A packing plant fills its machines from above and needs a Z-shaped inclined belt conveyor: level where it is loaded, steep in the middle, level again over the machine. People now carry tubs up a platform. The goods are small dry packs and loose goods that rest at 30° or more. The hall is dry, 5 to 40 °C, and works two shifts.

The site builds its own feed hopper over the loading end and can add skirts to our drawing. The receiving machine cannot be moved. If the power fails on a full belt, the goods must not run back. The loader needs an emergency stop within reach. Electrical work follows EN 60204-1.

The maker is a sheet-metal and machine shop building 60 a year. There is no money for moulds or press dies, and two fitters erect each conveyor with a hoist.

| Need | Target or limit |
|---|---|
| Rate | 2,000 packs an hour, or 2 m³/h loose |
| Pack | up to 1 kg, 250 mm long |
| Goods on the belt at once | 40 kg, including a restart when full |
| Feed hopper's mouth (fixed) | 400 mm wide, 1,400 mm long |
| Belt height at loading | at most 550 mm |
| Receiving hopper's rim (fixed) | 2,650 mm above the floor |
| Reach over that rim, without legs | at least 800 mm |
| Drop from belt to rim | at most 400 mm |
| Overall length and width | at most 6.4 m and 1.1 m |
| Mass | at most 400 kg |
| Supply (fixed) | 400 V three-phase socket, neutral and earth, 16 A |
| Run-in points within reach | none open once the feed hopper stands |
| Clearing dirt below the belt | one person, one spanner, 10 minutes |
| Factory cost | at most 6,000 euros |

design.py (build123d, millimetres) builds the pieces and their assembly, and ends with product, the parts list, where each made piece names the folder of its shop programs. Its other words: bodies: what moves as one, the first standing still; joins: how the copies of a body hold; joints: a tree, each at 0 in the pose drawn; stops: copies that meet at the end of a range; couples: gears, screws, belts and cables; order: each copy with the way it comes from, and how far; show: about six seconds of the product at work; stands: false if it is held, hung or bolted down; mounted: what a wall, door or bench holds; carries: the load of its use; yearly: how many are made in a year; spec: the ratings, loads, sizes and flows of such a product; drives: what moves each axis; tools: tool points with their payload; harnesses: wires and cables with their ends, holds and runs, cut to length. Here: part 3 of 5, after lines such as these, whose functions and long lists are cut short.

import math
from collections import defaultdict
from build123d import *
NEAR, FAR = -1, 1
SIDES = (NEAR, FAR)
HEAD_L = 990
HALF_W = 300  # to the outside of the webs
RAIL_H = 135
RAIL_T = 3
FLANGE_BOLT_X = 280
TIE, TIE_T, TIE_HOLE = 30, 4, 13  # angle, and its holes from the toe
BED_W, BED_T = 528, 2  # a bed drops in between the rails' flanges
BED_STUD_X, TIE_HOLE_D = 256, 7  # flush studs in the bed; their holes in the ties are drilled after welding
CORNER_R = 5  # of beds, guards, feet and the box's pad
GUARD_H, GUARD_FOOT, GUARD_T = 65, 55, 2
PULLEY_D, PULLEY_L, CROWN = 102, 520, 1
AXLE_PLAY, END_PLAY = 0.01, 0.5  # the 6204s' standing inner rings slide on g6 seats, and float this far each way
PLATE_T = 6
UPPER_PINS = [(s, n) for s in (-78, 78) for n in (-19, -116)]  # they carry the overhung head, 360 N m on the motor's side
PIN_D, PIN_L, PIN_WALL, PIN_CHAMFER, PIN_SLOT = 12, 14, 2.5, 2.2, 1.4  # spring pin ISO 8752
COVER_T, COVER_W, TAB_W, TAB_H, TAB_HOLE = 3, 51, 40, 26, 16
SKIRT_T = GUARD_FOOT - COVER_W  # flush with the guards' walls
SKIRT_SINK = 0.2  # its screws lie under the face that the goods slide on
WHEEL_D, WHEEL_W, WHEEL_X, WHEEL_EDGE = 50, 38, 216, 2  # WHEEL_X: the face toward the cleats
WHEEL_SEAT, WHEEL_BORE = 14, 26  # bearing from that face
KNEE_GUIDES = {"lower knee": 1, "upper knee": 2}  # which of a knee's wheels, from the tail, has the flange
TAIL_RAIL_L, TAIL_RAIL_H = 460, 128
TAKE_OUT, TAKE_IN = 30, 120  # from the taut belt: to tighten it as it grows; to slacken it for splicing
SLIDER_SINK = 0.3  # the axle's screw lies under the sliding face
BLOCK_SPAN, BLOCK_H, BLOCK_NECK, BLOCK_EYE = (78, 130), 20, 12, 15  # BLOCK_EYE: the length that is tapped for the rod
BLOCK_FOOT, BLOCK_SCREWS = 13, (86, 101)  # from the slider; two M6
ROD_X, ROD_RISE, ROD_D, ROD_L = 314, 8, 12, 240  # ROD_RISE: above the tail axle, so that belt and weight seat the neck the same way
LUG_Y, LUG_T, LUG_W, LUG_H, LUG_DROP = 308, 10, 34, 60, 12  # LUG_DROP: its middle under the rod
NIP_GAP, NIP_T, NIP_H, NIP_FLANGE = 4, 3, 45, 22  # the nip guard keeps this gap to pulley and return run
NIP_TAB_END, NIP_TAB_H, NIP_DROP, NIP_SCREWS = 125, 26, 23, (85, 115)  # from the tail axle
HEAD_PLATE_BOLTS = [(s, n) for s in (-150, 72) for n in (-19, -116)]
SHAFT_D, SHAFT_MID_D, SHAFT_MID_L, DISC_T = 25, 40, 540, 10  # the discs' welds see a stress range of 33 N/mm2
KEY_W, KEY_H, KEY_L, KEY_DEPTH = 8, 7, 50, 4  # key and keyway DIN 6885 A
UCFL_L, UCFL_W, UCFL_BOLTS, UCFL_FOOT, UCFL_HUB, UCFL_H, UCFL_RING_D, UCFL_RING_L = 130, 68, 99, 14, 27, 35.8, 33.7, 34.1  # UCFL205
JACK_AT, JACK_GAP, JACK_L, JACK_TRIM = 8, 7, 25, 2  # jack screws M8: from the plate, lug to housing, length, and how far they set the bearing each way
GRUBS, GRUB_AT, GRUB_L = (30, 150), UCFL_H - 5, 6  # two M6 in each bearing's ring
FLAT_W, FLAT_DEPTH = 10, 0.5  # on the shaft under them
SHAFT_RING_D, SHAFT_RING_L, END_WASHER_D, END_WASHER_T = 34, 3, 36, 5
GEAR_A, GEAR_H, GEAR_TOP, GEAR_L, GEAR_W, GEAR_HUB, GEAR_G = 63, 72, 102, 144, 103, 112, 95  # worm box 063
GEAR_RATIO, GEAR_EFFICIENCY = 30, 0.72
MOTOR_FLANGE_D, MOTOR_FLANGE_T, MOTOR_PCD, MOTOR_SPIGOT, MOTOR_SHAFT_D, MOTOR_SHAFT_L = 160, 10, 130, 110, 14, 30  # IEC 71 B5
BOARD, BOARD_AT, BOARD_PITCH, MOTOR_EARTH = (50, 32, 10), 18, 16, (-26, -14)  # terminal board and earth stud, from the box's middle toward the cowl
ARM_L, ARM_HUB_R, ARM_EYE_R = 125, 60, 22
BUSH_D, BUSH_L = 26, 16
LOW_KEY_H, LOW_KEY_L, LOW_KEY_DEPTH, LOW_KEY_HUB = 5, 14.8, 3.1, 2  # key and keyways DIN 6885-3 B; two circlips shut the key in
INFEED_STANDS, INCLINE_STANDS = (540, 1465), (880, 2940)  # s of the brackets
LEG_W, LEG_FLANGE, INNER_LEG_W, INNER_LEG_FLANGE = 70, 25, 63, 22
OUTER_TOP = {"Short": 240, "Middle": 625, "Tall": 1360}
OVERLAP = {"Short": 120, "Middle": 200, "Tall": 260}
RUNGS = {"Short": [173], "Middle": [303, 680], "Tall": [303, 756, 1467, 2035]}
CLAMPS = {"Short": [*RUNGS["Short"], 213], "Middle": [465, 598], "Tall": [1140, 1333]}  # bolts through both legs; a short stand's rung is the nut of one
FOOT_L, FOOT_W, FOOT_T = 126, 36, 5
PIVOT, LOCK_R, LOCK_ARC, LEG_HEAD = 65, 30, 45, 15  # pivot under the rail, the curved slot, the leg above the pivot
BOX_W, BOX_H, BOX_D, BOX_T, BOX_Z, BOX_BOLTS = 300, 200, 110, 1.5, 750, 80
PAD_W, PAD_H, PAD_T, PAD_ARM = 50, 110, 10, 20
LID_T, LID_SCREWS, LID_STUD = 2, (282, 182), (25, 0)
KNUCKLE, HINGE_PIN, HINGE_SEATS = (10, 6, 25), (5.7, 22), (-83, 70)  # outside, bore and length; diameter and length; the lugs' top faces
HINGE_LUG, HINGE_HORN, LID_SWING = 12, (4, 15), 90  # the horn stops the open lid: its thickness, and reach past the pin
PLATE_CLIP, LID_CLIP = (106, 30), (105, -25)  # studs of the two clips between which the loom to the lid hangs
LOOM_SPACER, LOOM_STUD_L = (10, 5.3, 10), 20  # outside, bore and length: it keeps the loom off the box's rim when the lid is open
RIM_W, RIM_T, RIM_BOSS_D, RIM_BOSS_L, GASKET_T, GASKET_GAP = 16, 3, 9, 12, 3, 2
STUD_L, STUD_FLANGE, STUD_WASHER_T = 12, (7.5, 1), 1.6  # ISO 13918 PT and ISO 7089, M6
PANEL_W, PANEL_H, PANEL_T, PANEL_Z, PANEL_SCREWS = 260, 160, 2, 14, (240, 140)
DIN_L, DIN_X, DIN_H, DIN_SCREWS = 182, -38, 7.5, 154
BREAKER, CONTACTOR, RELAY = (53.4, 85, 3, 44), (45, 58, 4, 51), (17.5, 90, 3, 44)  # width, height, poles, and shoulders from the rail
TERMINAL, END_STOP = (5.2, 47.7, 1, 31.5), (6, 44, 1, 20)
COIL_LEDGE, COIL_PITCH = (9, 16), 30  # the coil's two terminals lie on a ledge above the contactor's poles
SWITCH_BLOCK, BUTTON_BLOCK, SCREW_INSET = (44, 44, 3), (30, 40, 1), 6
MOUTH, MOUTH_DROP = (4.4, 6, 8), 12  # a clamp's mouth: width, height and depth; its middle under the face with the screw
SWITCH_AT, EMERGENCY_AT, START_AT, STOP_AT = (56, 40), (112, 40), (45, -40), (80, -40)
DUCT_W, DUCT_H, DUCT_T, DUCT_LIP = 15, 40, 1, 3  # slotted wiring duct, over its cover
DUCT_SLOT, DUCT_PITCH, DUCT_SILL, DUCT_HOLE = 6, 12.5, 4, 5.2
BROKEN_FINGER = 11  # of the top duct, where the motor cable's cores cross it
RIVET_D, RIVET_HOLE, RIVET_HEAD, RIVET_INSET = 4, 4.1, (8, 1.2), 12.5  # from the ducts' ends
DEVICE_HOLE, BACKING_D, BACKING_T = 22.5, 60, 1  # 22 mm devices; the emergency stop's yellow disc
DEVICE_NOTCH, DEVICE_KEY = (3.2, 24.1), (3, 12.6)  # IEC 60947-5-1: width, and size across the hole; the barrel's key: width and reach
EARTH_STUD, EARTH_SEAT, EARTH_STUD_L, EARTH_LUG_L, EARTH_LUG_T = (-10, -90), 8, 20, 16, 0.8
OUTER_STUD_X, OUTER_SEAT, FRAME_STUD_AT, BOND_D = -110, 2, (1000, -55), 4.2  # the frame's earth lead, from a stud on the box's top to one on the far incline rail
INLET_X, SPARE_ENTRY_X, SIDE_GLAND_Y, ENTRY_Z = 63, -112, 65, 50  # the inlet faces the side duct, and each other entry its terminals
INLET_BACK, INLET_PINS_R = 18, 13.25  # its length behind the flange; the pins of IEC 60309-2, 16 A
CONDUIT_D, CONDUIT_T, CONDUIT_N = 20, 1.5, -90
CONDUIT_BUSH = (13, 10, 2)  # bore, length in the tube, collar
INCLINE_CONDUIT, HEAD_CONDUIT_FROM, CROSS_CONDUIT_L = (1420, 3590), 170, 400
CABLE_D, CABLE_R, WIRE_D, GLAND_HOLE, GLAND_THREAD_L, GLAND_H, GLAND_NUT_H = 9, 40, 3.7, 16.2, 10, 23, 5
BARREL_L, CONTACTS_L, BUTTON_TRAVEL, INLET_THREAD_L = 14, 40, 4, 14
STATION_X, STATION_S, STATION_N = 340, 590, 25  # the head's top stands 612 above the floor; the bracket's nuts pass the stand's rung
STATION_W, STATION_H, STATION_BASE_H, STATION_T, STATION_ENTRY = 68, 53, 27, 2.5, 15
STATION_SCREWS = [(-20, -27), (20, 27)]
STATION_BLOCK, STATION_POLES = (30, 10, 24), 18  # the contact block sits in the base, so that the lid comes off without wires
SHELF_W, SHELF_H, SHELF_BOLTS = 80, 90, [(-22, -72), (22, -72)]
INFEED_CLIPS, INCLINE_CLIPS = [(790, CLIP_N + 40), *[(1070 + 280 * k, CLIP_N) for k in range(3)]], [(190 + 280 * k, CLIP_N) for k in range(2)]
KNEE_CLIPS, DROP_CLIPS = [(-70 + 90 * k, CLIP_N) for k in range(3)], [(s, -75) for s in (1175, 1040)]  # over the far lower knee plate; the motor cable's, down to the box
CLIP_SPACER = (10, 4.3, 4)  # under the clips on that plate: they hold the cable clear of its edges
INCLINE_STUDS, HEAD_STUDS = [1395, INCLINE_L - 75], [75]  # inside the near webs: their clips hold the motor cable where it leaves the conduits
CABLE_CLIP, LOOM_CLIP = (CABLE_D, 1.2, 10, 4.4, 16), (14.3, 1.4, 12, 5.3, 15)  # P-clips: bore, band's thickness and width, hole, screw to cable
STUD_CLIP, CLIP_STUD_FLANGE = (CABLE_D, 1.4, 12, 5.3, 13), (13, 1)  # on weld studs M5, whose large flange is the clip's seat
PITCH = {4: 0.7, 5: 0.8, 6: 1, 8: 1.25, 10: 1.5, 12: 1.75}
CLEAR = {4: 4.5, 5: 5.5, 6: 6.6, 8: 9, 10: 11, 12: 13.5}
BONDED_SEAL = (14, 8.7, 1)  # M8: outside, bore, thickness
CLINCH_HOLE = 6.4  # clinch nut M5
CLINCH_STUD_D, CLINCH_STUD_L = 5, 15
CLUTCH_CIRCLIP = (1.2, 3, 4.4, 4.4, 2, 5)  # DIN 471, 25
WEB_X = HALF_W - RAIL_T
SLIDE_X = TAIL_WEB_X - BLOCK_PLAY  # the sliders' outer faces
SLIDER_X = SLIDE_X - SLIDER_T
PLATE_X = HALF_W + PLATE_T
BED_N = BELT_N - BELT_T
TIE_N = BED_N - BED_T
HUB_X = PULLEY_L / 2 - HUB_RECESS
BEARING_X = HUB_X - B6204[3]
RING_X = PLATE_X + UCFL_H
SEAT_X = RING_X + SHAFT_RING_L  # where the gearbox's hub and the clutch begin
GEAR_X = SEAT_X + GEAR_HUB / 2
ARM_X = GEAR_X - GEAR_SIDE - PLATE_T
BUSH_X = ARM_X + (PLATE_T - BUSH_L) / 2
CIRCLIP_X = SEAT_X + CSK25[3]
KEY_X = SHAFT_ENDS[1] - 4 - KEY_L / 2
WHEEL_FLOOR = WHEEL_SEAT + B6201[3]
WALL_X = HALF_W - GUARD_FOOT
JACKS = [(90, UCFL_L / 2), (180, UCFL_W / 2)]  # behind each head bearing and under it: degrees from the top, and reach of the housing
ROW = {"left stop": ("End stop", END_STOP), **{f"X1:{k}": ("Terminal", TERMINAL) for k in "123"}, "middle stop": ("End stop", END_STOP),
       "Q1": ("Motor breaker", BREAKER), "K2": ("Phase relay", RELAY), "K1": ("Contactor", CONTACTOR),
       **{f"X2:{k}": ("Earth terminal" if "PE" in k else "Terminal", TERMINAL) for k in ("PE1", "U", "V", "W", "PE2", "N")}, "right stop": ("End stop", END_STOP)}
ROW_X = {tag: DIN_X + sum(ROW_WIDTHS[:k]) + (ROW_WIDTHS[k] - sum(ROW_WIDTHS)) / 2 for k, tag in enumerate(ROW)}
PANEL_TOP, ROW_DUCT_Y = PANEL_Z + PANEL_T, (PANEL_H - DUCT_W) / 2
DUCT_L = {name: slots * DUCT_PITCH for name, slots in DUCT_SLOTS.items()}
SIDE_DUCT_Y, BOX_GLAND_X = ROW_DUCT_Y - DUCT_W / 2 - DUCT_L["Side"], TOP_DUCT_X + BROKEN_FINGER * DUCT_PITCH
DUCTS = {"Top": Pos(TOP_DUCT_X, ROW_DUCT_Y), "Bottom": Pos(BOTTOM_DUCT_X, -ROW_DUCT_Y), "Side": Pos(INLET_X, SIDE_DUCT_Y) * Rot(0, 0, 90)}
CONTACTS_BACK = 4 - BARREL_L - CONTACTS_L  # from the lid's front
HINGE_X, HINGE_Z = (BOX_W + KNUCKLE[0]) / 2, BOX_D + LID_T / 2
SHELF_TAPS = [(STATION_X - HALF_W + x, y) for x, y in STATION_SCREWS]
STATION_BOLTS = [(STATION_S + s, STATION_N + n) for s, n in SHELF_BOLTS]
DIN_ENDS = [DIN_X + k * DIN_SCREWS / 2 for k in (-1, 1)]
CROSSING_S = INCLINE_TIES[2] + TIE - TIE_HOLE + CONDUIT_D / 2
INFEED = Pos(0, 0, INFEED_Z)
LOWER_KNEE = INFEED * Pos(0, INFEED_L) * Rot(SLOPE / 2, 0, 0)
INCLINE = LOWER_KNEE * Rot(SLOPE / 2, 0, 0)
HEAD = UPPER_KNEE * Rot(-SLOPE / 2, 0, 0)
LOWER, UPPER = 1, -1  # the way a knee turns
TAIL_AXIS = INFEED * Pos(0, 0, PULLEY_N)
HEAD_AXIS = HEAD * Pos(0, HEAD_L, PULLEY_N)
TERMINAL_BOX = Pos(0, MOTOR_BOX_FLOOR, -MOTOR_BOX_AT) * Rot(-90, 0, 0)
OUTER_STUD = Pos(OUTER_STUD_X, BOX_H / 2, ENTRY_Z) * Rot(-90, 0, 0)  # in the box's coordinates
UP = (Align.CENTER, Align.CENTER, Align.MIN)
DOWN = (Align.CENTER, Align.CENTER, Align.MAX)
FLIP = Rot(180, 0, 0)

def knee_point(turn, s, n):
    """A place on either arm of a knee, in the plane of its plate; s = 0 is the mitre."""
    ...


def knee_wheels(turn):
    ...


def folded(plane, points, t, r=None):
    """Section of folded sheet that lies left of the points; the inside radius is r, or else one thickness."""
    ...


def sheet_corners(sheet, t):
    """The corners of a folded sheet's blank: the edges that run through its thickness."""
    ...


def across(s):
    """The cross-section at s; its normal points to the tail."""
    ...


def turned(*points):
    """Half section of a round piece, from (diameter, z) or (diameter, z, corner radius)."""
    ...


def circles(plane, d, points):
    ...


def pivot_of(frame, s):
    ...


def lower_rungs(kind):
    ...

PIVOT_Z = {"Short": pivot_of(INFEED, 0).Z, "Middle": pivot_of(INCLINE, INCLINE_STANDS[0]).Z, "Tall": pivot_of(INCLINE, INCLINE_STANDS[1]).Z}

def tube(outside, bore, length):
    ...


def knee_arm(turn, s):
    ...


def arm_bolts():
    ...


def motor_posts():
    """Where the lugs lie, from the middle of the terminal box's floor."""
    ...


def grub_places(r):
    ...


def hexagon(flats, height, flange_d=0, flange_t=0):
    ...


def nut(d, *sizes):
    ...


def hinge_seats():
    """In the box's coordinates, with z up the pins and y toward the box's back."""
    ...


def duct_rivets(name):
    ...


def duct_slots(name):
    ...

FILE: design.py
def make_mounting_plate():
    with BuildPart() as plate:
        with BuildSketch():
            RectangleRounded(PANEL_W, PANEL_H, 4)
            with GridLocations(*PANEL_SCREWS, 2, 2):
                Circle(CLEAR[5] / 2, mode=Mode.SUBTRACT)
            with Locations(*[(x, 0) for x in DIN_ENDS]):
                Circle(CLINCH_HOLE / 2, mode=Mode.SUBTRACT)
            with Locations(PLATE_CLIP):
                Circle(CLINCH_STUD_D / 2, mode=Mode.SUBTRACT)
            with Locations(*[place * at for name, place in DUCTS.items() for at in duct_rivets(name)]):
                Circle(RIVET_HOLE / 2, mode=Mode.SUBTRACT)
        extrude(amount=PANEL_T)
    return plate.part


def make_duct(name):
    """Slotted wiring duct along x. Its fingers step in under the cover's lips, and are scored to break out."""
    half, top = DUCT_W / 2, DUCT_H - DUCT_T
    neck = DUCT_H - DUCT_LIP
    wall = [(half, 0), (half, neck), (half - 1.5 * DUCT_T, neck), (half - 1.5 * DUCT_T, neck + DUCT_T), (half - DUCT_T, neck + DUCT_T), (half - 1.5 * DUCT_T, top),
            (half - 2.5 * DUCT_T, top), (half - 2.5 * DUCT_T, neck - DUCT_T), (half - DUCT_T, neck - DUCT_T), (half - DUCT_T, DUCT_T)]
    with BuildPart() as duct:
        with BuildSketch(Plane.YZ):
            Polygon(*wall, *[(-y, z) for y, z in wall[::-1]], align=None)
        extrude(amount=DUCT_L[name], dir=(1, 0, 0))
        with Locations(*duct_slots(name)):
            Box(DUCT_SLOT, DUCT_W, DUCT_H, align=UP, mode=Mode.SUBTRACT)
        if name == "Top":
            with Locations((BROKEN_FINGER * DUCT_PITCH, 0, DUCT_SILL)):
                Box(DUCT_PITCH, DUCT_W, DUCT_H, align=UP, mode=Mode.SUBTRACT)
        with Locations(*duct_rivets(name)):
            Hole(DUCT_HOLE / 2)
    return duct.part


def make_duct_cover(name):
    """Placed as its duct."""
    half, neck = DUCT_W / 2, DUCT_H - DUCT_LIP
    lip = [(half - DUCT_T, DUCT_H - DUCT_T), (half - DUCT_T, neck + DUCT_T), (half - 1.5 * DUCT_T, neck + DUCT_T), (half - DUCT_T, neck), (half, neck), (half, DUCT_H)]
    with BuildPart() as cover:
        with BuildSketch(Plane.YZ):
            Polygon(*lip, *[(-y, z) for y, z in lip[::-1]], align=None)
        extrude(amount=DUCT_L[name], dir=(1, 0, 0))
    return cover.part


def make_duct_rivet():
    """Its pin spreads it behind the mounting plate; the two are one piece here"""
    (head, high), grip = RIVET_HEAD, DUCT_T + PANEL_T
    with BuildPart() as rivet:
        revolve(turned((0, high), (head, high, 1), (head, 0), (RIVET_D, 0), (RIVET_D, -grip), (RIVET_D + 1, -grip), (RIVET_D - 1, -grip - RIVET_D), (0, -grip - RIVET_D)), Axis.Z)
    return rivet.part


def make_din_rail():
    """Top-hat rail 35 x 7.5."""
    half = [(13.5, 0), (13.5, DIN_H - 1), (17.5, DIN_H - 1), (17.5, DIN_H), (12.5, DIN_H), (12.5, 1)]
    with BuildPart() as hat:
        with BuildSketch(Plane.YZ):
            Polygon(*half, *[(-y, z) for y, z in half[::-1]], align=None)
        extrude(amount=DIN_L / 2, both=True)
        with GridLocations(DIN_SCREWS, 0, 2, 1):
            Hole(CLEAR[5] / 2)
    return hat.part


def mouths(width, height, poles, face, rows=(1, -1)):
    """The wire entries of a device's top and bottom rows, each with its y the way that the wire leaves; face is the z of the clamps' screws."""
    return [Pos((k - (poles - 1) / 2) * width / poles, row * height / 2, face - math.copysign(MOUTH_DROP, face)) * Rot(0, 0, 90 - 90 * row) for row in rows for k in range(poles)]


def coil_mouths():
    reach, top = COIL_LEDGE
    return [Pos(k * COIL_PITCH / 2, CONTACTOR[1] / 2 + reach, top / 2) for k in (-1, 1)]


def station_mouths():
    return mouths(2 * STATION_POLES, STATION_BLOCK[1], 2, STATION_T + STATION_BLOCK[2], [-1])


def with_mouths(body, places):
    width, height, depth = MOUTH
    with BuildPart() as device:
        add(body)
        with Locations(*places):
            Box(width, depth, height, align=(Align.CENTER, Align.MAX, Align.CENTER), mode=Mode.SUBTRACT)
    return device.part


def wired_device(sizes, nose, depth):
    return with_mouths(rail_device(*sizes, nose, depth), mouths(*sizes))


def rail_device(width, height, poles, shoulder, nose, depth):
    """z = 0 is the rail's face; the foot hooks behind its lips."""
    with BuildPart() as device:
        with Locations((0, 0, -5)):
            Box(width, height, shoulder + 5, align=UP)
            Box(width, nose, depth + 5, align=UP)
        Box(width, 33.6, 5, align=DOWN, mode=Mode.SUBTRACT)
        Box(width, 35.1, 1.05, align=DOWN, mode=Mode.SUBTRACT)
        with Locations((0, 0, shoulder)):
            with GridLocations(width / poles, (height + nose) / 2, poles, 2):
                Hole(1.8, 4)  # terminal screws
    return device.part


def make_motor_breaker():
    return wired_device(BREAKER, 45, 68)


def make_contactor():
    reach, top = COIL_LEDGE
    with BuildPart() as contactor:
        add(wired_device(CONTACTOR, 35, 73))
        with Locations((0, (CONTACTOR[1] + reach) / 2, top)):
            Box(CONTACTOR[0], reach, top, align=DOWN)
            with GridLocations(COIL_PITCH, 0, 2, 1):
                Hole(1.8, 4)  # A1 and A2
    return with_mouths(contactor.part, coil_mouths())


def make_phase_relay():
    return wired_device(RELAY, 45, 58)


def make_end_stop():
    return rail_device(*END_STOP, 26, 28)


def make_terminal():
    return wired_device(TERMINAL, 33.4, 42)


def panel_body(front_d, front_h):
    """A device with a keyed barrel M22 x 1.5; z = 0 is the panel's front."""
    with BuildPart() as body:
        revolve(turned((0, -BARREL_L), (22, -BARREL_L), (22, 0), (front_d, 0), (front_d, front_h), (16.2, front_h), (16.2, 1), (0, 1)), Axis.Z)
        Box(*DEVICE_KEY, LID_T - 0.2, align=(Align.CENTER, Align.MIN, Align.MAX))
    return body.part


def make_ring_nut(d):
    with BuildPart() as ring:
        add(tube(d + 8, d, 6))
        with PolarLocations(d / 2 + 4, 8):
            Hole(1.2)  # grips
    return ring.part


def contact_block(width, height, poles):
    """Clips on the barrel's end."""
    with BuildPart() as block:
        with Locations((0, 0, 4 - BARREL_L)):
            Box(width, height, CONTACTS_L, align=DOWN)
            Hole(22.1 / 2, 4)
        with Locations(Pos(0, 0, CONTACTS_BACK) * Rot(180, 0, 0)):
            with GridLocations(width / poles, height - 2 * SCREW_INSET, poles, 2):
                Hole(1.8, 4)  # terminal screws
    return with_mouths(block.part, mouths(width, height, poles, CONTACTS_BACK))


def make_button_contacts():
    return contact_block(*BUTTON_BLOCK)


def make_switch_contacts():
    return contact_block(*SWITCH_BLOCK)


def make_button_body():
    return panel_body(29.5, 11)


def make_button_cap():
    with BuildPart() as cap:
        revolve(turned((0, 5), (16, 5), (16, 15), (22.5, 15), (22.5, 18), (0, 18)), Axis.Z)
    return cap.part


def make_mushroom():
    with BuildPart() as head:
        revolve(turned((0, 5), (16, 5), (16, 20), (40, 20), (40, 39), (0, 39)), Axis.Z)
        fillet(head.edges().group_by(Axis.Z)[-1], 8)
    return head.part


def make_switch_body():
    return panel_body(48, 8)


def make_switch_knob():
    with BuildPart() as knob:
        revolve(turned((0, 1.1), (16, 1.1), (16, 8.1), (36, 8.1), (36, 13), (0, 13)), Axis.Z)
        with Locations((0, 0, 13)):
            Box(9, 42, 16, align=UP)
        extrude(circles(Plane.YZ, 7, [(-12, 22)]), amount=5, both=True, mode=Mode.SUBTRACT)  # for a padlock
    return knob.part


def lug_mouth(d):
    """Where a wire of that diameter enters its lug."""
    return (-EARTH_LUG_L, 0, d / 2 + 1.4)


def make_earth_lug(d):
    with BuildPart() as lug:
        with BuildSketch():
            Circle(5.8)
            Rectangle(EARTH_LUG_L, 4, align=(Align.MAX, Align.CENTER))
            Circle(6.4 / 2, mode=Mode.SUBTRACT)
        extrude(amount=EARTH_LUG_T)
        extrude(circles(Plane.YZ.offset(-EARTH_LUG_L), d + 2 * EARTH_LUG_T, [lug_mouth(d)[1:]]), amount=7)  # crimp barrel
    return lug.part


def make_gland():
    with BuildPart() as gland:
        add(hexagon(19, 6))
        revolve(turned((0, -GLAND_THREAD_L), (16, -GLAND_THREAD_L), (16, 8), (19, 8), (19, 18), (13, GLAND_H), (0, GLAND_H)), Axis.Z)
        Hole(CABLE_D / 2)
    return gland.part


def make_blanking_plug():
    with BuildPart() as plug:
        add(hexagon(19, 4))
        Cylinder(16 / 2, GLAND_THREAD_L, align=DOWN)
    return plug.part


def make_gland_nut():
    return nut(16, 22, GLAND_NUT_H)


def inlet_mouths():
    """Behind the pins, the earth's first."""
    return [p * Pos(0, 0, -INLET_BACK) * Rot(-90, 0, 0) for p in PolarLocations(INLET_PINS_R, 5, 90).local_locations]


def make_inlet():
    """IEC 60309 appliance inlet, 16 A, five pins."""
    with BuildPart() as inlet:
        revolve(turned((0, -INLET_BACK), (44, -INLET_BACK), (44, -INLET_THREAD_L), (50, -INLET_THREAD_L), (50, 0), (68, 0), (68, 25), (56, 25), (56, 62), (50, 62), (50, 25), (0, 25)), Axis.Z)
        with Locations((0, 0, 25)):
            with PolarLocations(INLET_PINS_R, 5, 90):
                Cylinder(2.5, 34, align=UP)
    return with_mouths(inlet.part, inlet_mouths())


def clip_eye(sizes):
    d, t, *_, reach = sizes
    return (-reach, 0, d / 2 + t)

def make_p_clip(sizes):
    """Drawn shut; the screw stands on the origin, the cable runs along y."""
    d, t, width, hole, reach = sizes
    with BuildPart() as clip:
        with BuildSketch():
            Circle(width / 2)
            Rectangle(reach, width, align=(Align.MAX, Align.CENTER))
            Circle(hole / 2, mode=Mode.SUBTRACT)
        extrude(amount=2 * t)
        with Locations(Pos(clip_eye(sizes)) * Rot(90, 0, 0)):
            Cylinder(d / 2 + t, width)
            Hole(d / 2)
    return clip.part


def station_shell(height, open_face):
    with BuildPart() as half:
        with BuildSketch():
            RectangleRounded(STATION_W, STATION_W, 5)
        extrude(amount=height)
        offset(amount=-STATION_T, openings=half.faces().sort_by(Axis.Z)[open_face])
    return half.part


def make_station_base():
    with BuildPart() as base:
        add(station_shell(STATION_BASE_H, -1))
        with Locations(*STATION_SCREWS):
            Hole(CLEAR[4] / 2)
        extrude(circles(across(STATION_W / 2), GLAND_HOLE, [(0, STATION_ENTRY)]), amount=STATION_T, mode=Mode.SUBTRACT)
        with Locations((0, 0, STATION_T)):
            Box(*STATION_BLOCK, align=UP)
        with Locations((0, 0, STATION_T + STATION_BLOCK[2])):
            with GridLocations(STATION_POLES, 0, 2, 1):
                Hole(1.8, 4)  # terminal screws
    return with_mouths(base.part, station_mouths())


def make_station_lid():
    """With the button's collar, and the guide of its plunger over the contact block; z = 0 is its front."""
    depth = STATION_H - STATION_BASE_H
    with BuildPart() as lid:
        with Locations((0, 0, -depth)):
            add(station_shell(depth, 0))
        fillet(lid.edges().group_by(Axis.Z)[-1], 2)
        with GridLocations(STATION_W - 13, STATION_W - 13, 2, 2):
            Hole(3, 1.5)  # lid screws
        add(make_button_body())
        with Locations((0, 0, -BARREL_L)):
            Cylinder(STATION_BLOCK[1] / 2, depth - BARREL_L, align=DOWN)
    return lid.part


def make_station_bracket():
    """The origin is on the rail's web, level with the shelf's top."""
    with BuildPart() as bracket:
        extrude(folded(Plane.XZ, [(SHELF_W, 0), (0, 0), (0, -SHELF_H)], RAIL_T), amount=SHELF_W / 2, both=True)
        fillet(sheet_corners(bracket, RAIL_T), CORNER_R)
        extrude(circles(Plane.YZ, CLEAR[8], SHELF_BOLTS), amount=RAIL_T, mode=Mode.SUBTRACT)
        with Locations(*SHELF_TAPS):
            Hole(4 / 2)
    return bracket.part


# ---------------------------------------------------------------- places of the copies, with their joins and order

PLACES, BODIES = defaultdict(list), {"frame": []}
JOINS, JOINTS, COUPLES, ORDER = [], [], [], []
HAND = {NEAR: "Near", FAR: "Far"}
X, Y, Z = Vector(1, 0, 0), Vector(0, 1, 0), Vector(0, 0, 1)


def put(piece, place):
    """Adds a copy, and gives its name."""
    PLACES[piece].append(place)
    return f"{piece}-{len(PLACES[piece])}"


def puts(piece, places):
    return [put(piece, place) for place in places]


def outward(frame, side, x, s=0, n=0):
    """A place x from the middle, with its z pointing out of that side."""
    return frame * Pos(side * x, s, n) * Rot(0, side * 90, 0)


def facing(frame, side, x, s=0, n=0):
    """A place for a piece that is drawn for the near side and turned round for the far one."""
    return frame * Pos(side * x, s, n) * Rot(0, 0, 90 + side * 90)


def point(frame, *at):
    return [round(v, 3) for v in (frame * Pos(*at) if at else frame).position]


def heading(frame, way):
    return (frame * Pos(way)).position - frame.position


def step(copies, way=None, travel=40):
    copies = [copies] if isinstance(copies, str) else copies
    return {"put": copies} if way is None else {"put": copies, "from": [round(v, 6) for v in way], "travel": travel}


def detour(copies, *moves):
    """A step of several straight moves, from the place outward."""
    return {**step(copies), "path": [[round(v, 6) for v in move] for move in moves]}


def group(name, steps):
    ORDER.append({"group": name, "steps": steps})
    return "@" + name


def join(how, copies, *others):
    JOINS.extend([copy, other, how] for copy in ([copies] if isinstance(copies, str) else copies) for other in others)


def joint(name, kind, copies, axis, way, on="frame", **more):
    BODIES[name] = copies
    JOINTS.append({"name": name, "type": kind, "on": on, "moves": name, "at": point(axis), "axis": list(way), **more})


def belt_driven(name, copy, crossed=False):
    COUPLES.append({"follows": name, "drive": "head pulley", "between": [copy, "Lagging-1"], "belt": "Belt-1", "crossed": crossed})


def bolted(d, length, places, grip, room=40):
    """Flange bolts from the places' side, nuts behind the grip."""
    way = heading(places[0], Z)
    return [step(puts(f"Bolt M{d}x{length}", places), way, length + 2), step(puts(f"Nut M{d}", [p * Pos(0, 0, -grip) * FLIP for p in places]), -way, room)]


def through_wall(piece, place, wall, aside=None):
    """A gland, plug or inlet from outside, and its nut from inside; over a conduit's mouth the nut comes from aside."""
    way, body, ring = heading(place, Z), put(piece, place), put("Inlet nut" if piece == "Inlet" else "Gland nut", place * Pos(0, 0, -wall) * FLIP)
    return [step(body, way), detour(ring, way * (wall - GLAND_THREAD_L - 1), aside) if aside else step(ring, -way)]


def stand(name, kind, frame, s):
    """Two pairs of nested legs on welded feet, the rungs bolted between them, and two brackets."""
    floor, inner, outer = Pos(0, pivot_of(frame, s).Y), {}, {}
    for side in SIDES:
        foot, leg = put("Foot", floor * Pos(side * (HALF_W - LEG_FLANGE / 2), 0)), put(f"{kind} outer leg", facing(floor, side, HALF_W, 0, FOOT_T))
        join("weld", foot, leg)
        outer[side] = group(f"{name} {HAND[side].lower()} leg", [step(foot), step(leg, Z)])
        inner[side] = put("Box leg" if (kind, side) == ("Middle", FAR) else f"{kind} inner leg", facing(floor, side, WEB_X, 0, OUTER_TOP[kind] - OVERLAP[kind]))
    rungs = [put("Lower rung" if z in lower_rungs(kind) else "Upper rung", outward(floor, FAR, 0, 0, z)) for z in RUNGS[kind]]
    legs = {NEAR: [step(outer[NEAR]), step(inner[NEAR], X), step(rungs, X)], FAR: [step(inner[FAR], X), step(outer[FAR], X)]}
    through_both = [z for z in CLAMPS[kind] if z not in RUNGS[kind]] + [PIVOT_Z[kind], PIVOT_Z[kind] - LOCK_R]
    steps = []
    for side in SIDES:
        ends = puts("Bolt M8x16", [outward(floor, side, HALF_W if z < OUTER_TOP[kind] else WEB_X, 0, z) for z in RUNGS[kind]])
        steps += [*legs[side], step(ends, X * side), step(put("Bracket", facing(frame, side, HALF_W, s, -RAIL_H)), X * side),
                  *bolted(8, 16, [outward(floor, side, HALF_W, 0, z) for z in through_both], 2 * RAIL_T)]
    return group(name, steps)


def wheel_unit(piece, place, name):
    """A wheel with its bearing; gives the group and the bearing's inner ring."""
    seat, inward = place * Pos(0, 0, WHEEL_SEAT), -heading(place, Z)
    wheel, outer, inner, clip = put(piece, place), put("Wheel bearing outer", seat), put("Wheel bearing inner", seat), put("Bore circlip", seat * FLIP)
    join("press", outer, wheel)
    join("snap", clip, wheel)
    joint(name, "hinge", [wheel, outer, clip], seat, -X)
    belt_driven(name, wheel, crossed=True)
    return group(name, [step(wheel), step([outer, inner], inward), step(clip, inward)]), inner


def return_wheel(place, name):
    """A guide wheel and its stub are strung on their screw, which then goes into the web's weld nut."""
    (unit, _), out = wheel_unit("Guide wheel", place, name), heading(place, Z)
    screw, stub = put("Cap screw M12x70", place * Pos(0, 0, WHEEL_SEAT) * FLIP), put("Return stub", place * Pos(0, 0, WHEEL_FLOOR))
    return step(group(f"{name} on its screw", [step(screw), step(unit, out, 90), step(stub, out, 70)]), -out, 50)


def clinch_studs(sheet, places, piece="Clinch stud"):
    studs = puts(piece, places)
    join("press", studs, sheet)
    return step(studs, -heading(places[0], Z), 25)


def idler(name, kind, axis, on="frame"):
    """A tube with pressed hubs and two bearings on a fixed axle; gives the group and its standing copies."""
    middle = outward(axis, FAR, 0)
    drum, bar = put(f"{kind} tube", middle), put(f"{kind} axle", middle)
    turning, standing, steps = [drum], [bar], [step(drum)]
    for side in SIDES:
        disc, spacer = put(f"{kind} hub", outward(axis, side, HUB_X)), put(f"{kind} spacer", outward(axis, side, HUB_X + END_PLAY))
        outer, inner = (put(f"Roller bearing {ring}", outward(axis, side, BEARING_X)) for ring in ("outer", "inner"))
        join("press", disc, drum)
        join("press", outer, disc)
        turning += [disc, outer]
        standing += [inner, spacer]
        steps += [step(disc, X * side), step([outer, inner], X * side, 80)] + [step(bar, X, 2 * HALF_W)] * (side == NEAR) + [step(spacer, X * side, 60)]
    joint(name, "hinge", turning, axis, -X, on)
    belt_driven(name, drum)
    return group(name, steps), standing


def conduit_run(piece, place, mouth, aside):
    """A conduit, and the steps that push a bush into each end once the section is coated."""
    pipe, ends = put(piece, place), [place * FLIP, place * mouth]
    bushes = puts("Conduit bush", ends)
    join("press", bushes, pipe)
    return pipe, [detour(bush, heading(end, Z) * (CONDUIT_BUSH[1] + 1), aside * 40) for bush, end in zip(bushes, ends)]


def section(name, frame, ties, guard_bolts, bottom_bolts, wheels, conduit=None, gland=None):
    """A welded ladder of two rails and their ties, with its return wheels and bed."""
    up, tail = heading(frame, Z), name == "Infeed"
    cross = [put("Tail tie" if tail and s < TAIL_RAIL_L else "Tie", frame * Pos(0, s + TIE - TIE_HOLE, TIE_N) * FLIP) for s in ties]
    rails, fitted = [], []
    for side in SIDES:
        hand, x = HAND[side], side * FLANGE_BOLT_X
        channel = put(f"{hand} {name.lower()} rail", frame * Pos(side * HALF_W, 0))
        over = puts("Weld nut", [frame * Pos(x, s, -RAIL_T) * FLIP for s in guard_bolts[2 * tail:]])
        under = puts("Weld nut", [frame * Pos(x, s, RAIL_T - RAIL_H) for s in bottom_bolts])
        welded = puts("Weld nut M12", [outward(frame, side, WEB_X, *at) * FLIP * Rot(0, 0, 90) for at in wheels])
        if conduit and side == NEAR:
            pipe, bushes = conduit_run(f"{name} conduit", *conduit, X)
            welded += [pipe, *puts("Clip stud", WEB_STUDS[name])]  # the studs by a short arc, which leaves no mark outside
            fitted += bushes
        join("weld", over + under + welded + cross[tail:], channel)
        steps = [step(channel), step(over, -up, 15), step(under, up, 15)] + [step(welded, -X * side)] * bool(welded)
        if (name, side) == ("Incline", FAR):
            stud = put("Frame stud", FRAME_STUD)
            join("weld", stud, channel)
            steps.append(step(stud, -X))
        if tail:
            nested = put(f"{hand} tail rail", frame * Pos(side * HALF_W, 0))
            lug = put("Take-up lug", outward(TAIL_AXIS, side, WEB_X, LUG_Y + LUG_T / 2, ROD_RISE) * Rot(0, 0, 90 + side * 90))
            nuts = puts("Weld nut", [frame * Pos(x, s, -2 * RAIL_T) * FLIP for s in guard_bolts[:2]])
            join("weld", [channel, lug, cross[0], *nuts], nested)
            steps.append(step(group(f"{hand.lower()} tail rail", [step(nested), step(nuts, -up, 15), step(lug, X * side)]), -Y, 90))
        rails.append(group(f"{hand.lower()} {name.lower()} rail", steps))
        fitted += [return_wheel(outward(frame, side, WHEEL_X, *at), f"{hand.lower()} {name.lower()} wheel {k}") for k, at in enumerate(wheels, 1)]
    steps = [step(rails[0]), step(cross, X), step(rails[1], X)]
    if name == "Incline":
        pipe, bushes = conduit_run("Cross conduit", outward(CROSSING, FAR, -CROSS_CONDUIT_L / 2), Pos(0, 0, CROSS_CONDUIT_L), -up)
        join("weld", pipe, cross[2])
        steps += [step(pipe, -up), *bushes]
    sheet, studs = put(f"{name} bed", frame * Pos(0, 0, TIE_N)), [frame * Pos(side * BED_STUD_X, s, BED_N) * FLIP for side in SIDES for s in ties]
    fitted += through_wall("Gland", gland, RAIL_T, X * 40 if name == "Head" else None) if gland else []
    fitted += [step(group(f"{name.lower()} bed", [step(sheet), clinch_studs(sheet, studs)]), up, 60),
               step(puts("Nut M5", [p * Pos(0, 0, BED_T + TIE_T) for p in studs]), -up, 20)]
    return group(name.lower(), steps + fitted)


def knee_plates(name, frame, turn, bolts, axis):
    """Steps that join two sections by their plates, with the bend roller between these."""
    roller, _ = idler(f"{name} roller", "Roller", axis)
    steps = []
    for side in SIDES:
        plate = put(f"{HAND[side]} lower knee plate" if turn == LOWER else "Upper knee plate", frame * Pos(side * (HALF_W + PLATE_T / 2), 0))
        steps += [step(plate, X * side), *bolted(10, 25, [outward(frame, side, PLATE_X, *knee_point(turn, s, n)) for s, n in bolts], PLATE_T + RAIL_T)]
        for s, n in UPPER_PINS if turn == UPPER else []:
            pin = put("Spring pin", outward(frame, side, PLATE_X + PIN_CHAMFER, *knee_point(turn, s, n)))
            join("press", pin, plate, f"{HAND[side]} {'incline' if s < 0 else 'head'} rail-1")
            steps.append(step(pin, X * side, PIN_L))
    screws = [step(put("Sunk screw M8x25" if turn == LOWER else "Bolt M8x25", outward(axis, side, PLATE_X)), X * side) for side in SIDES]
    return steps + [step(roller, -heading(frame, Z) * turn, 200)] + screws


def knee_wheel_steps(name, frame, turn):
    steps = []
    for side in SIDES:
        for k, at in enumerate(knee_wheels(turn), 1):
            place, title = outward(frame, side, WHEEL_X, *at), f"{HAND[side].lower()} {name} wheel {k}"
            stub = put("Short knee stub" if turn == UPPER and k != 2 else "Knee stub", place)
            wheel, inner = wheel_unit("Guide wheel" if k == KNEE_GUIDES[name] else "Wheel", place, title)
            clip = put("Shaft circlip", place * Pos(0, 0, WHEEL_SEAT) * FLIP)
            join("press", inner, stub)
            join("snap", clip, stub)
            unit = group(f"{title} on its stub", [step(stub), step(wheel, -X * side), step(clip, -X * side, 20)])
            steps += [detour(unit, X * -side * 50, heading(frame, Z) * turn * 120), step(put("Bolt M10x25", outward(frame, side, PLATE_X, *at)), X * side)]
    return steps


def knee_cover_steps(name, frame, turn, top, tabs):
    steps = []
    for side in SIDES:
        cover = put(f"{HAND[side]} lower knee cover", frame * Pos(side * HALF_W, 0)) if turn == LOWER else put("Upper knee cover", facing(frame, side, HALF_W))
        holes = [knee_point(turn, s, top - TAB_HOLE) for s in tabs]
        nuts = puts("Clinch nut", [outward(frame, side, HALF_W - COVER_T, *at) * FLIP for at in holes])
        join("press", nuts, cover)
        bench = [step(cover), step(nuts, -X * side, 10)]
        if turn == UPPER:
            tab_x = HALF_W - COVER_W
            nuts = puts("Clinch nut", [outward(frame, side, tab_x + COVER_T, *at) for at in holes])
            join("press", nuts, cover)
            bench += [step(nuts, X * side, 10), step(put("Knee skirt", facing(frame, side, tab_x - SKIRT_T / 2)), -X * side),
                      step(puts("Sunk screw M5x10", [outward(frame, side, WALL_X + SKIRT_SINK, *at) * FLIP for at in holes]), -X * side)]
        steps += [step(group(f"{HAND[side].lower()} {name} cover", bench), heading(frame, Z), 80),
                  step(puts("Button screw M5x12", [outward(frame, side, PLATE_X, *at) for at in holes]), X * side)]
    return steps


def take_up_steps():
    """The tail pulley between two sliders; a thin nut jams each rod in its block, and two nuts lock it on its lug."""
    pulley, moving = idler("tail pulley", "Tail", TAIL_AXIS, "take-up")
    bench, steps, run_back = [step(pulley)], [], {}
    for side in SIDES:
        seat, rod_axis = outward(TAIL_AXIS, side, SLIDE_X, 0, ROD_RISE), TAIL_AXIS * Pos(side * ROD_X, 0, ROD_RISE) * Rot(-90, 0, 0)
        slider, end_screw = put("Slider", outward(TAIL_AXIS, side, SLIDE_X)), put("Sunk screw M8x25", outward(TAIL_AXIS, side, SLIDE_X - SLIDER_SINK))
        block, screws = put("Take-up block", seat), puts("Sunk screw M6x20", [seat * Pos(0, s, BLOCK_FOOT) for s in BLOCK_SCREWS])
        rod = put("Take-up rod", rod_axis * Pos(0, 0, BLOCK_SPAN[1] - BLOCK_EYE + ROD_L))
        nuts = [put("Take-up nut", rod_axis * Pos(0, 0, LUG_Y) * FLIP), put("Take-up lock nut", rod_axis * Pos(0, 0, LUG_Y + LUG_T))]
        jam = put("Take-up lock nut", rod_axis * Pos(0, 0, BLOCK_SPAN[1]))
        moving += [slider, end_screw, block, *screws, rod, jam]
        for kind, copy, travel in zip(("tension", "lock"), nuts, (-TAKE_IN, TAKE_OUT)):
            name = f"{HAND[side].lower()} {kind} nut"
            run_back[name] = 360 * travel / PITCH[ROD_D]
            joint(name, "screw", [copy], rod_axis * Pos(0, 0, LUG_Y), Y, "take-up", pitch=PITCH[ROD_D], range=sorted([0, run_back[name]]))
        bench += [step(slider, X * side), step(end_screw, X * side)]
        steps += [step(block, X * side), step(screws, X * side), step([jam, nuts[0]], X * side), step(rod, Y, ROD_L), step(nuts[1], Y)]
    bar = put("Nip guard", TAIL_AXIS)
    bench.append(step(bar, Y, 100))
    moving.append(bar)
    for side in SIDES:
        screws = puts("Button screw M5x10", [outward(TAIL_AXIS, side, SLIDER_X - NIP_T, s, -NIP_DROP) * FLIP for s in NIP_SCREWS])
        bench.append(detour(screws, X * -side * 20, -Z * 60))
        moving += screws
    joint("take-up", "slide", moving, TAIL_AXIS, Y, range=[-TAKE_OUT, TAKE_IN], after=run_back, holds_by=["Take-up nut-1", "Take-up lug-1"])
    JOINTS.insert(0, JOINTS.pop())
    return [step(group("tail", bench), -Y, 200)] + steps


def head_pulley_steps():
    middle = outward(HEAD_AXIS, NEAR, 0)
    shaft, drum, lagging = put("Head shaft", middle), put("Head tube", middle * Pos(0, 0, -PULLEY_L / 2)), put("Lagging", middle)
    discs = [put("Head disc", outward(HEAD_AXIS, side, HUB_X - DISC_T)) for side in SIDES]
    join("weld", discs, shaft, drum)
    join("glue", lagging, drum)
    pulley = group("head pulley", [step(shaft), step(discs[0], -X, 230), step(drum, X, 620), step(discs[1], X, 120), {"put": [lagging], "in_place": "wound"}])
    turning, steps = [shaft, drum, lagging, *discs], [step(pulley, Y, 160)]
    for side in SIDES:
        seat = outward(HEAD_AXIS, side, PLATE_X) * Rot(0, 0, side * 90)
        housing, ring = put("Flange bearing housing", seat), put("Flange bearing ring", seat)
        grubs = {put("Grub screw", seat * p): heading(seat * p, Z) for p in grub_places(SHAFT_D / 2 - FLAT_DEPTH + GRUB_L)}
        turning += [ring, *grubs]
        plate, ears = put("Head plate", HEAD_AXIS * Pos(side * (HALF_W + PLATE_T / 2), 0)), [seat * Pos(k * UCFL_BOLTS / 2, 0) for k in (-1, 1)]
        tips = [on_shaft(side, PLATE_X) * Rot(0, 0, side * angle - 90) * Pos(0, reach) for angle, reach in JACKS]
        nuts, lugs = puts("Weld nut M12", [p * Pos(0, 0, -PLATE_T) * FLIP for p in ears]), puts("Jack lug", [p * Pos(0, JACK_GAP) for p in tips])
        join("weld", nuts + lugs, plate)
        steps += [step(group(f"{HAND[side].lower()} head plate", [step(plate), step(nuts, -X * side), step(lugs, X * side)]), X * side, 170),
                  *bolted(10, 25, [outward(HEAD, side, PLATE_X, HEAD_L + s, n) for s, n in HEAD_PLATE_BOLTS], PLATE_T + RAIL_T, 17),
                  step([housing, ring], X * side, 170),
                  step(puts("Bolt M12x35", [p * Pos(0, 0, UCFL_FOOT) for p in ears]), X * side),
                  *[step(put("Jack screw", p * Pos(0, JACK_L, JACK_AT) * Rot(-90, 0, 0)), heading(p, Y), JACK_L) for p in tips],
                  *[step(grub, way, 80) for grub, way in grubs.items()]]
    joint("head pulley", "hinge", turning, HEAD_AXIS, -X)
    return steps


def on_shaft(side, x, n=0):
    """A place at the head shaft, with its z pointing out of that side and its x up."""
    return outward(HEAD_AXIS, side, x, 0, n) * Rot(0, 0, 90 + side * 90)


def shaft_mounted(name, side, bench, hub, key, ring, keepers):
    """A unit whose keyed hub sits on the head shaft between a ring and its keepers; a torque arm keeps its case from turning."""
    out = X * side
    arm, bush = put("Torque arm", on_shaft(side, ARM_X)), put("Rubber bush", on_shaft(side, BUSH_X, -ARM_L))
    join("press", bush, arm)
    bolts = puts("Bolt M8x16", [on_shaft(side, ARM_X) * Pos(at) * FLIP for at in arm_bolts()])
    unit = group(name, [*bench, step(group(f"{name}'s torque arm", [step(arm), step(bush, -out)]), -out), step(bolts, -out)])
    BODIES["head pulley"] += [hub, ring, key, *keepers]
    return [step(ring, out, 130), step(key, Z), step(unit, out, 130), *[step(keeper, out) for keeper in keepers], step(put("Torque spacer", on_shaft(side, PLATE_X, -ARM_L)), -Z),
            *bolted(10, 70, [on_shaft(side, BUSH_X + BUSH_L, -ARM_L)], BUSH_X + BUSH_L - HALF_W)]


def gearmotor_steps():
    case, wheel, worm = put("Gearbox case", GEARBOX), put("Gearbox wheel", GEARBOX), put("Gearbox worm", MOTOR)
    motor, floor, posts = [put(f"Motor {part}", MOTOR) for part in ("housing", "cowl", "shaft")], MOTOR * TERMINAL_BOX, motor_posts()
    motor += [put("Motor board", floor), *[put(f"Motor post {mark}", floor * Pos(at)) for mark, at in posts.items()], put("Motor star point", floor * Pos(posts["V1"]) * Pos(0, BOARD_PITCH))]
    flange = [MOTOR * p * Pos(0, 0, MOTOR_FLANGE_T) for p in PolarLocations(MOTOR_PCD / 2, 4, 45, rotate=False)]
    bench = [step([case, wheel, worm]), step(motor, -Y),
             *[detour(put("Motor bolt M8x30", p), Y * 30.2, X * (p.position.X + GEAR_X)) for p in flange],
             *[detour(put("Nut M8", p * Pos(0, 0, -2 * MOTOR_FLANGE_T) * FLIP), -Y * 11, X * (p.position.X + GEAR_X)) for p in flange]]
    joint("rotor", "hinge", [motor[2], worm], MOTOR, Y)
    COUPLES.append({"follows": "rotor", "drive": "head pulley", "ratio": GEAR_RATIO, "between": [worm, wheel], "unit": True})
    key, end = put("Key", HEAD_AXIS * Pos(-KEY_X, 0, SHAFT_D / 2 - KEY_DEPTH)), on_shaft(NEAR, SEAT_X + GEAR_HUB)
    keepers = [put("End washer", end), put("Bolt M8x25", end * Pos(0, 0, END_WASHER_T))]  # they clamp hub, ring and bearing on the shaft's shoulder
    return shaft_mounted("gearmotor", NEAR, bench, wheel, key, put("Shaft ring", on_shaft(NEAR, RING_X)), keepers)


def backstop_steps():
    """The clutch runs free while the belt climbs, and locks when a loaded belt would run back"""
    housing, outer, inner = (put(piece, on_shaft(FAR, SEAT_X)) for piece in ("Backstop housing", "Clutch outer", "Clutch inner"))
    join("press", outer, housing)
    key = put("Low key", HEAD_AXIS * Pos(SEAT_X + LOW_KEY_L / 2, 0, SHAFT_D / 2 - LOW_KEY_DEPTH))
    circlips = puts("Clutch circlip", [on_shaft(FAR, x) * Rot(0, 0, -90) for x in (SEAT_X - CLUTCH_CIRCLIP[0], CIRCLIP_X)])  # their gaps lie opposite the key
    join("snap", circlips, "Head shaft-1")
    return shaft_mounted("backstop", FAR, [step(housing), step([outer, inner], -X)], inner, key, circlips[0], circlips[1:])


def guard_steps(name, frame, bolts):
    up = heading(frame, Z)
    return [step([put(f"{HAND[side]} {name} guard", frame * Pos(side * HALF_W, 0)) for side in SIDES], up, 80),
            step(puts("Bolt M8x16", [frame * Pos(side * FLANGE_BOLT_X, s, GUARD_T) for side in SIDES for s in bolts]), up)]


def from_below(frame, holes, t, aside, drop=17):
    """Bolts through a sheet of that thickness into the weld nuts of the bottom flanges; they come from that far outside."""
    return [detour(puts("Bolt M8x16", [frame * Pos(side * FLANGE_BOLT_X, s, -RAIL_H - t) * FLIP for s in holes]), heading(frame, Z) * -drop, X * side * aside) for side in SIDES]


def clip_steps(places, screw="Button screw M4x8"):
    return [step(puts("Cable clip", places), X), step(puts(screw, [p * Pos(0, 0, 2 * CABLE_CLIP[1]) for p in places]), X)]


def stud_clip_steps():
    """The motor cable is drawn through its conduits and clipped while the frame is still open from below."""
    steps = []
    for studs in WEB_STUDS.values():
        seats = [p * Pos(0, 0, CLIP_STUD_FLANGE[1]) for p in studs]
        steps += [detour(puts("Stud clip", seats), X * 80, heading(seats[0], -X) * 100), step(puts("Nut M5", [p * Pos(0, 0, 2 * STUD_CLIP[1]) for p in seats]), X, 15)]
    return steps


def station_steps():
    """The emergency stop at the loading place, on its bracket, and the clips of its cable."""
    base, lid, head = put("Stop station base", STATION), *[put(f"Stop station {part}", STATION * Pos(0, 0, STATION_H)) for part in ("lid", "head")]
    joint("loading place stop", "slide", [head], STATION * Pos(0, 0, STATION_H), -Z, range=[0, BUTTON_TRAVEL])
    return [step(put("Station bracket", INFEED * Pos(HALF_W, STATION_S, STATION_N)), X),
            *bolted(8, 16, [outward(INFEED, FAR, HALF_W + RAIL_T, *at) for at in STATION_BOLTS], 2 * RAIL_T),
            step(group("station base", [step(base), *through_wall("Gland", STATION_GLAND, STATION_T, Z * 40)]), Z),
            step(puts("Button screw M4x8", [STATION * Pos(*at, STATION_T) for at in STATION_SCREWS]), Z), *clip_steps(INFEED_SEATS),
            step(puts("Clip spacer", [p * FLIP for p in KNEE_SEATS]), X), *clip_steps(KNEE_SEATS, "Button screw M4x12"), *clip_steps(INCLINE_SEATS), step([lid, head], Z)]


def box_grid(size, z):
    return [BOX * Pos(i * size[0] / 2, k * size[1] / 2, z) for i in (-1, 1) for k in (-1, 1)]


def loom_clip_steps(place):
    way = heading(place, Z)
    return [step(put("Loom clip", place), way), step(put("Nut M5", place * Pos(0, 0, 2 * LOOM_CLIP[1])), way)]


def lid_steps():
    """The lid with its switches is hung on the box's pins, swung shut and screwed down."""
    lid, stud, gasket = put("Box lid", BOX * Pos(0, 0, BOX_D)), put("Lid stud", BOX * Pos(*LID_STUD, BOX_D) * FLIP), put("Lid gasket", BOX * Pos(0, 0, BOX_D - GASKET_T))
    knuckles, hinge = puts("Lid knuckle", [BOX * seat for seat in hinge_seats()]), BOX * Pos(HINGE_X, 0, HINGE_Z)
    join("weld", [stud, *knuckles], lid)
    join("glue", gasket, lid)
    front = [step(lid), step(knuckles, Y), step(stud, -X), clinch_studs(lid, [LID_CLIP_SEAT * Pos(0, 0, -LID_T)], "Loom stud"), step(put("Loom spacer", LID_CLIP_SEAT), -X),
             *loom_clip_steps(LID_CLIP_SEAT * Pos(0, 0, LOOM_SPACER[2])), step(gasket, -X), step(put("Backing disc", LID * Pos(*EMERGENCY_AT)), X)]
    front += [step(put(piece, BOX * LID_LUG * Pos(0, 0, z)), -X) for piece, z in (("Earth washer", -STUD_WASHER_T), ("Earth lug", 0), ("Earth nut", EARTH_LUG_T))]
    seats, undone = box_grid(LID_SCREWS, BOX_D + LID_T), {}
    screws = puts("Button screw M5x10", seats)
    for k, (screw, seat) in enumerate(zip(screws, seats), 1):
        undone[f"lid screw {k}"] = turns = 360 * 10 / PITCH[5]
        joint(f"lid screw {k}", "screw", [screw], seat, X, pitch=PITCH[5], range=[0, turns], comes_out=True)
    joint("lid", "hinge", [copy for fitted in front for copy in fitted["put"]], hinge, Z, range=[0, LID_SWING], after=undone)
    for name, at in (("Main switch", SWITCH_AT), ("Emergency stop", EMERGENCY_AT), ("Start button", START_AT), ("Stop button", STOP_AT)):
        seat = LID * Pos(*at, BACKING_T if at == EMERGENCY_AT else 0)
        body, head, contacts = (put(f"{name} {part}", seat) for part in ("body", "head", "contacts"))
        ring, (kind, travel) = put("Ring nut", LID * Pos(*at, -LID_T) * FLIP), ("hinge", 90) if at == SWITCH_AT else ("slide", BUTTON_TRAVEL)
        joint(name.lower(), kind, [head], seat, -X, "lid", range=[0, travel])
        BODIES["lid"] += [body, ring, contacts]
        front += [step([body, head], X), step(ring, -X), step(contacts, -X)]
    return [{**step(group("lid", front), Z, KNUCKLE[2]), "turn": {"at": point(hinge), "axis": list(Z), "angle": LID_SWING - 5}}, step(screws, X)]


def starter_steps():
    box, plate, hat = put("Box", BOX), put("Mounting plate", BOX * Pos(0, 0, PANEL_Z)), put("DIN rail", DIN * Pos(DIN_X, 0, -DIN_H))
    ends = [DIN * Pos(x, 0, -DIN_H) for x in DIN_ENDS]
    nuts = puts("Clinch nut", [p * Pos(0, 0, -PANEL_T) * FLIP for p in ends])
    devices, clip_seat = [put(piece, DIN * Pos(ROW_X[tag], 0)) for tag, (piece, _) in ROW.items()], PANEL * Pos(*PLATE_CLIP)
    join("press", nuts, plate)
    join("snap", devices, hat)
    ducts, covers = [], []
    for name, place in DUCTS.items():
        duct, rivets = put(f"{name} duct", PANEL * place), puts("Duct rivet", [PANEL * place * at * Pos(0, 0, DUCT_T) for at in duct_rivets(name)])
        covers.append(put(f"{name} duct cover", PANEL * place))
        join("snap", rivets, plate)
        join("snap", covers[-1], duct)
        ducts += [step(duct, X), step(rivets, X)]
    panel = group("mounting plate", [step(plate), step(nuts, -X), clinch_studs(plate, [clip_seat * Pos(0, 0, -PANEL_T)]), step(hat, X),
                                     step(puts("Button screw M5x10", [p * Pos(0, 0, 1) for p in ends]), X), *ducts, *[step(d, X) for d in devices], *loom_clip_steps(clip_seat)])
    earth = [detour(put(piece, BOX * BOX_LUG * Pos(0, 0, z)), X * 20, Z * 30) for piece, z in (("Earth lug", 0), ("Earth nut", EARTH_LUG_T))]
    entries = [fitted for piece, place in (("Gland", BOX_GLAND), ("Gland", SIDE_GLAND), ("Blanking plug", SPARE_ENTRY), ("Inlet", INLET)) for fitted in through_wall(piece, place, BOX_T)]
    fixings = [BOX * Pos(0, k * BOX_BOLTS / 2, BOX_T) for k in (-1, 1)]
    bonding = [step(put(piece, lug * Pos(0, 0, z)), heading(lug, Z)) for lug in (OUTER_LUG, FRAME_LUG)
               for piece, z in (("Earth washer", -STUD_WASHER_T), ("Bonding lug", 0), ("Earth nut", EARTH_LUG_T))]
    return [step(put("Box pad", BOX), X), step(group("box", [step(box), *earth, *entries]), X),
            step(puts("Bonded seal", fixings), X), *bolted(8, 25, [p * Pos(0, 0, BONDED_SEAL[2]) for p in fixings], BONDED_SEAL[2] + BOX_T + PAD_T + RAIL_T), *bonding,
            step(panel, X, 120), step(puts("Button screw M5x10", box_grid(PANEL_SCREWS, PANEL_TOP)), X, 120), *[step(cover, X, 80) for cover in covers], *clip_steps(DROP_SEATS), *lid_steps()]


GEARBOX = HEAD_AXIS * Pos(-GEAR_X, 0) * Rot(0, 0, 90)
MOTOR = HEAD_AXIS * Plane((-GEAR_X, -GEAR_G, GEAR_A), x_dir=-X, z_dir=Y).location
BOX = Plane((WEB_X + PAD_T, pivot_of(INCLINE, INCLINE_STANDS[0]).Y, BOX_Z), x_dir=Y, z_dir=X).location

PANEL = BOX * Pos(0, 0, PANEL_TOP)
DIN = PANEL * Pos(0, 0, DIN_H)
LID = BOX * Pos(0, 0, BOX_D + LID_T)
LID_CLIP_SEAT = BOX * Pos(*LID_CLIP, BOX_D) * Rot(0, 180, 0)
BOX_LUG = Pos(*EARTH_STUD, EARTH_SEAT) * Rot(0, 0, 180)  # these two in the box's coordinates
LID_LUG = Pos(*LID_STUD, BOX_D - STUD_FLANGE[1] - STUD_WASHER_T) * Rot(0, 180, 0)
OUTER_LUG = BOX * OUTER_STUD * Pos(0, 0, OUTER_SEAT + STUD_WASHER_T) * Rot(0, 0, 180)
FRAME_STUD = Plane(point(INCLINE, HALF_W, *FRAME_STUD_AT), x_dir=Z, z_dir=X).location
FRAME_LUG = FRAME_STUD * Pos(0, 0, STUD_WASHER_T)  # the web is masked under the washer
BOX_GLAND = BOX * Pos(BOX_GLAND_X, BOX_H / 2, ENTRY_Z) * Rot(-90, 0, 0)
INLET = BOX * Pos(INLET_X, -BOX_H / 2, ENTRY_Z) * Rot(90, 0, 0) * Rot(0, 0, 90)  # its earth and neutral lie toward their terminals
SPARE_ENTRY = BOX * Pos(SPARE_ENTRY_X, -BOX_H / 2, ENTRY_Z) * Rot(90, 0, 0)
SIDE_GLAND = BOX * Pos(-BOX_W / 2, SIDE_GLAND_Y, ENTRY_Z) * Rot(0, -90, 0)
STATION = INFEED * Pos(STATION_X, STATION_S, STATION_N)
STATION_GLAND = STATION * Pos(0, STATION_W / 2, STATION_ENTRY) * Rot(-90, 0, 0)
INFEED_SEATS, INCLINE_SEATS, DROP_SEATS = [[outward(frame, FAR, HALF_W, *at) * Rot(0, 0, 180) for at in clips]
                                           for frame, clips in ((INFEED, INFEED_CLIPS), (INCLINE, INCLINE_CLIPS), (INCLINE, DROP_CLIPS))]
KNEE_SEATS = [outward(LOWER_KNEE * knee_arm(LOWER, s), FAR, PLATE_X + CLIP_SPACER[2], 0, n) * Rot(0, 0, 180) for s, n in KNEE_CLIPS]
WEB_STUDS = {name: [outward(frame, FAR, -WEB_X, s, CONDUIT_N + STUD_CLIP[4]) * Rot(0, 0, 180) for s in studs]
             for name, frame, studs in (("Incline", INCLINE, INCLINE_STUDS), ("Head", HEAD, HEAD_STUDS))}
CROSSING = INCLINE * Pos(0, CROSSING_S, TIE_N - TIE_T - CONDUIT_D / 2)
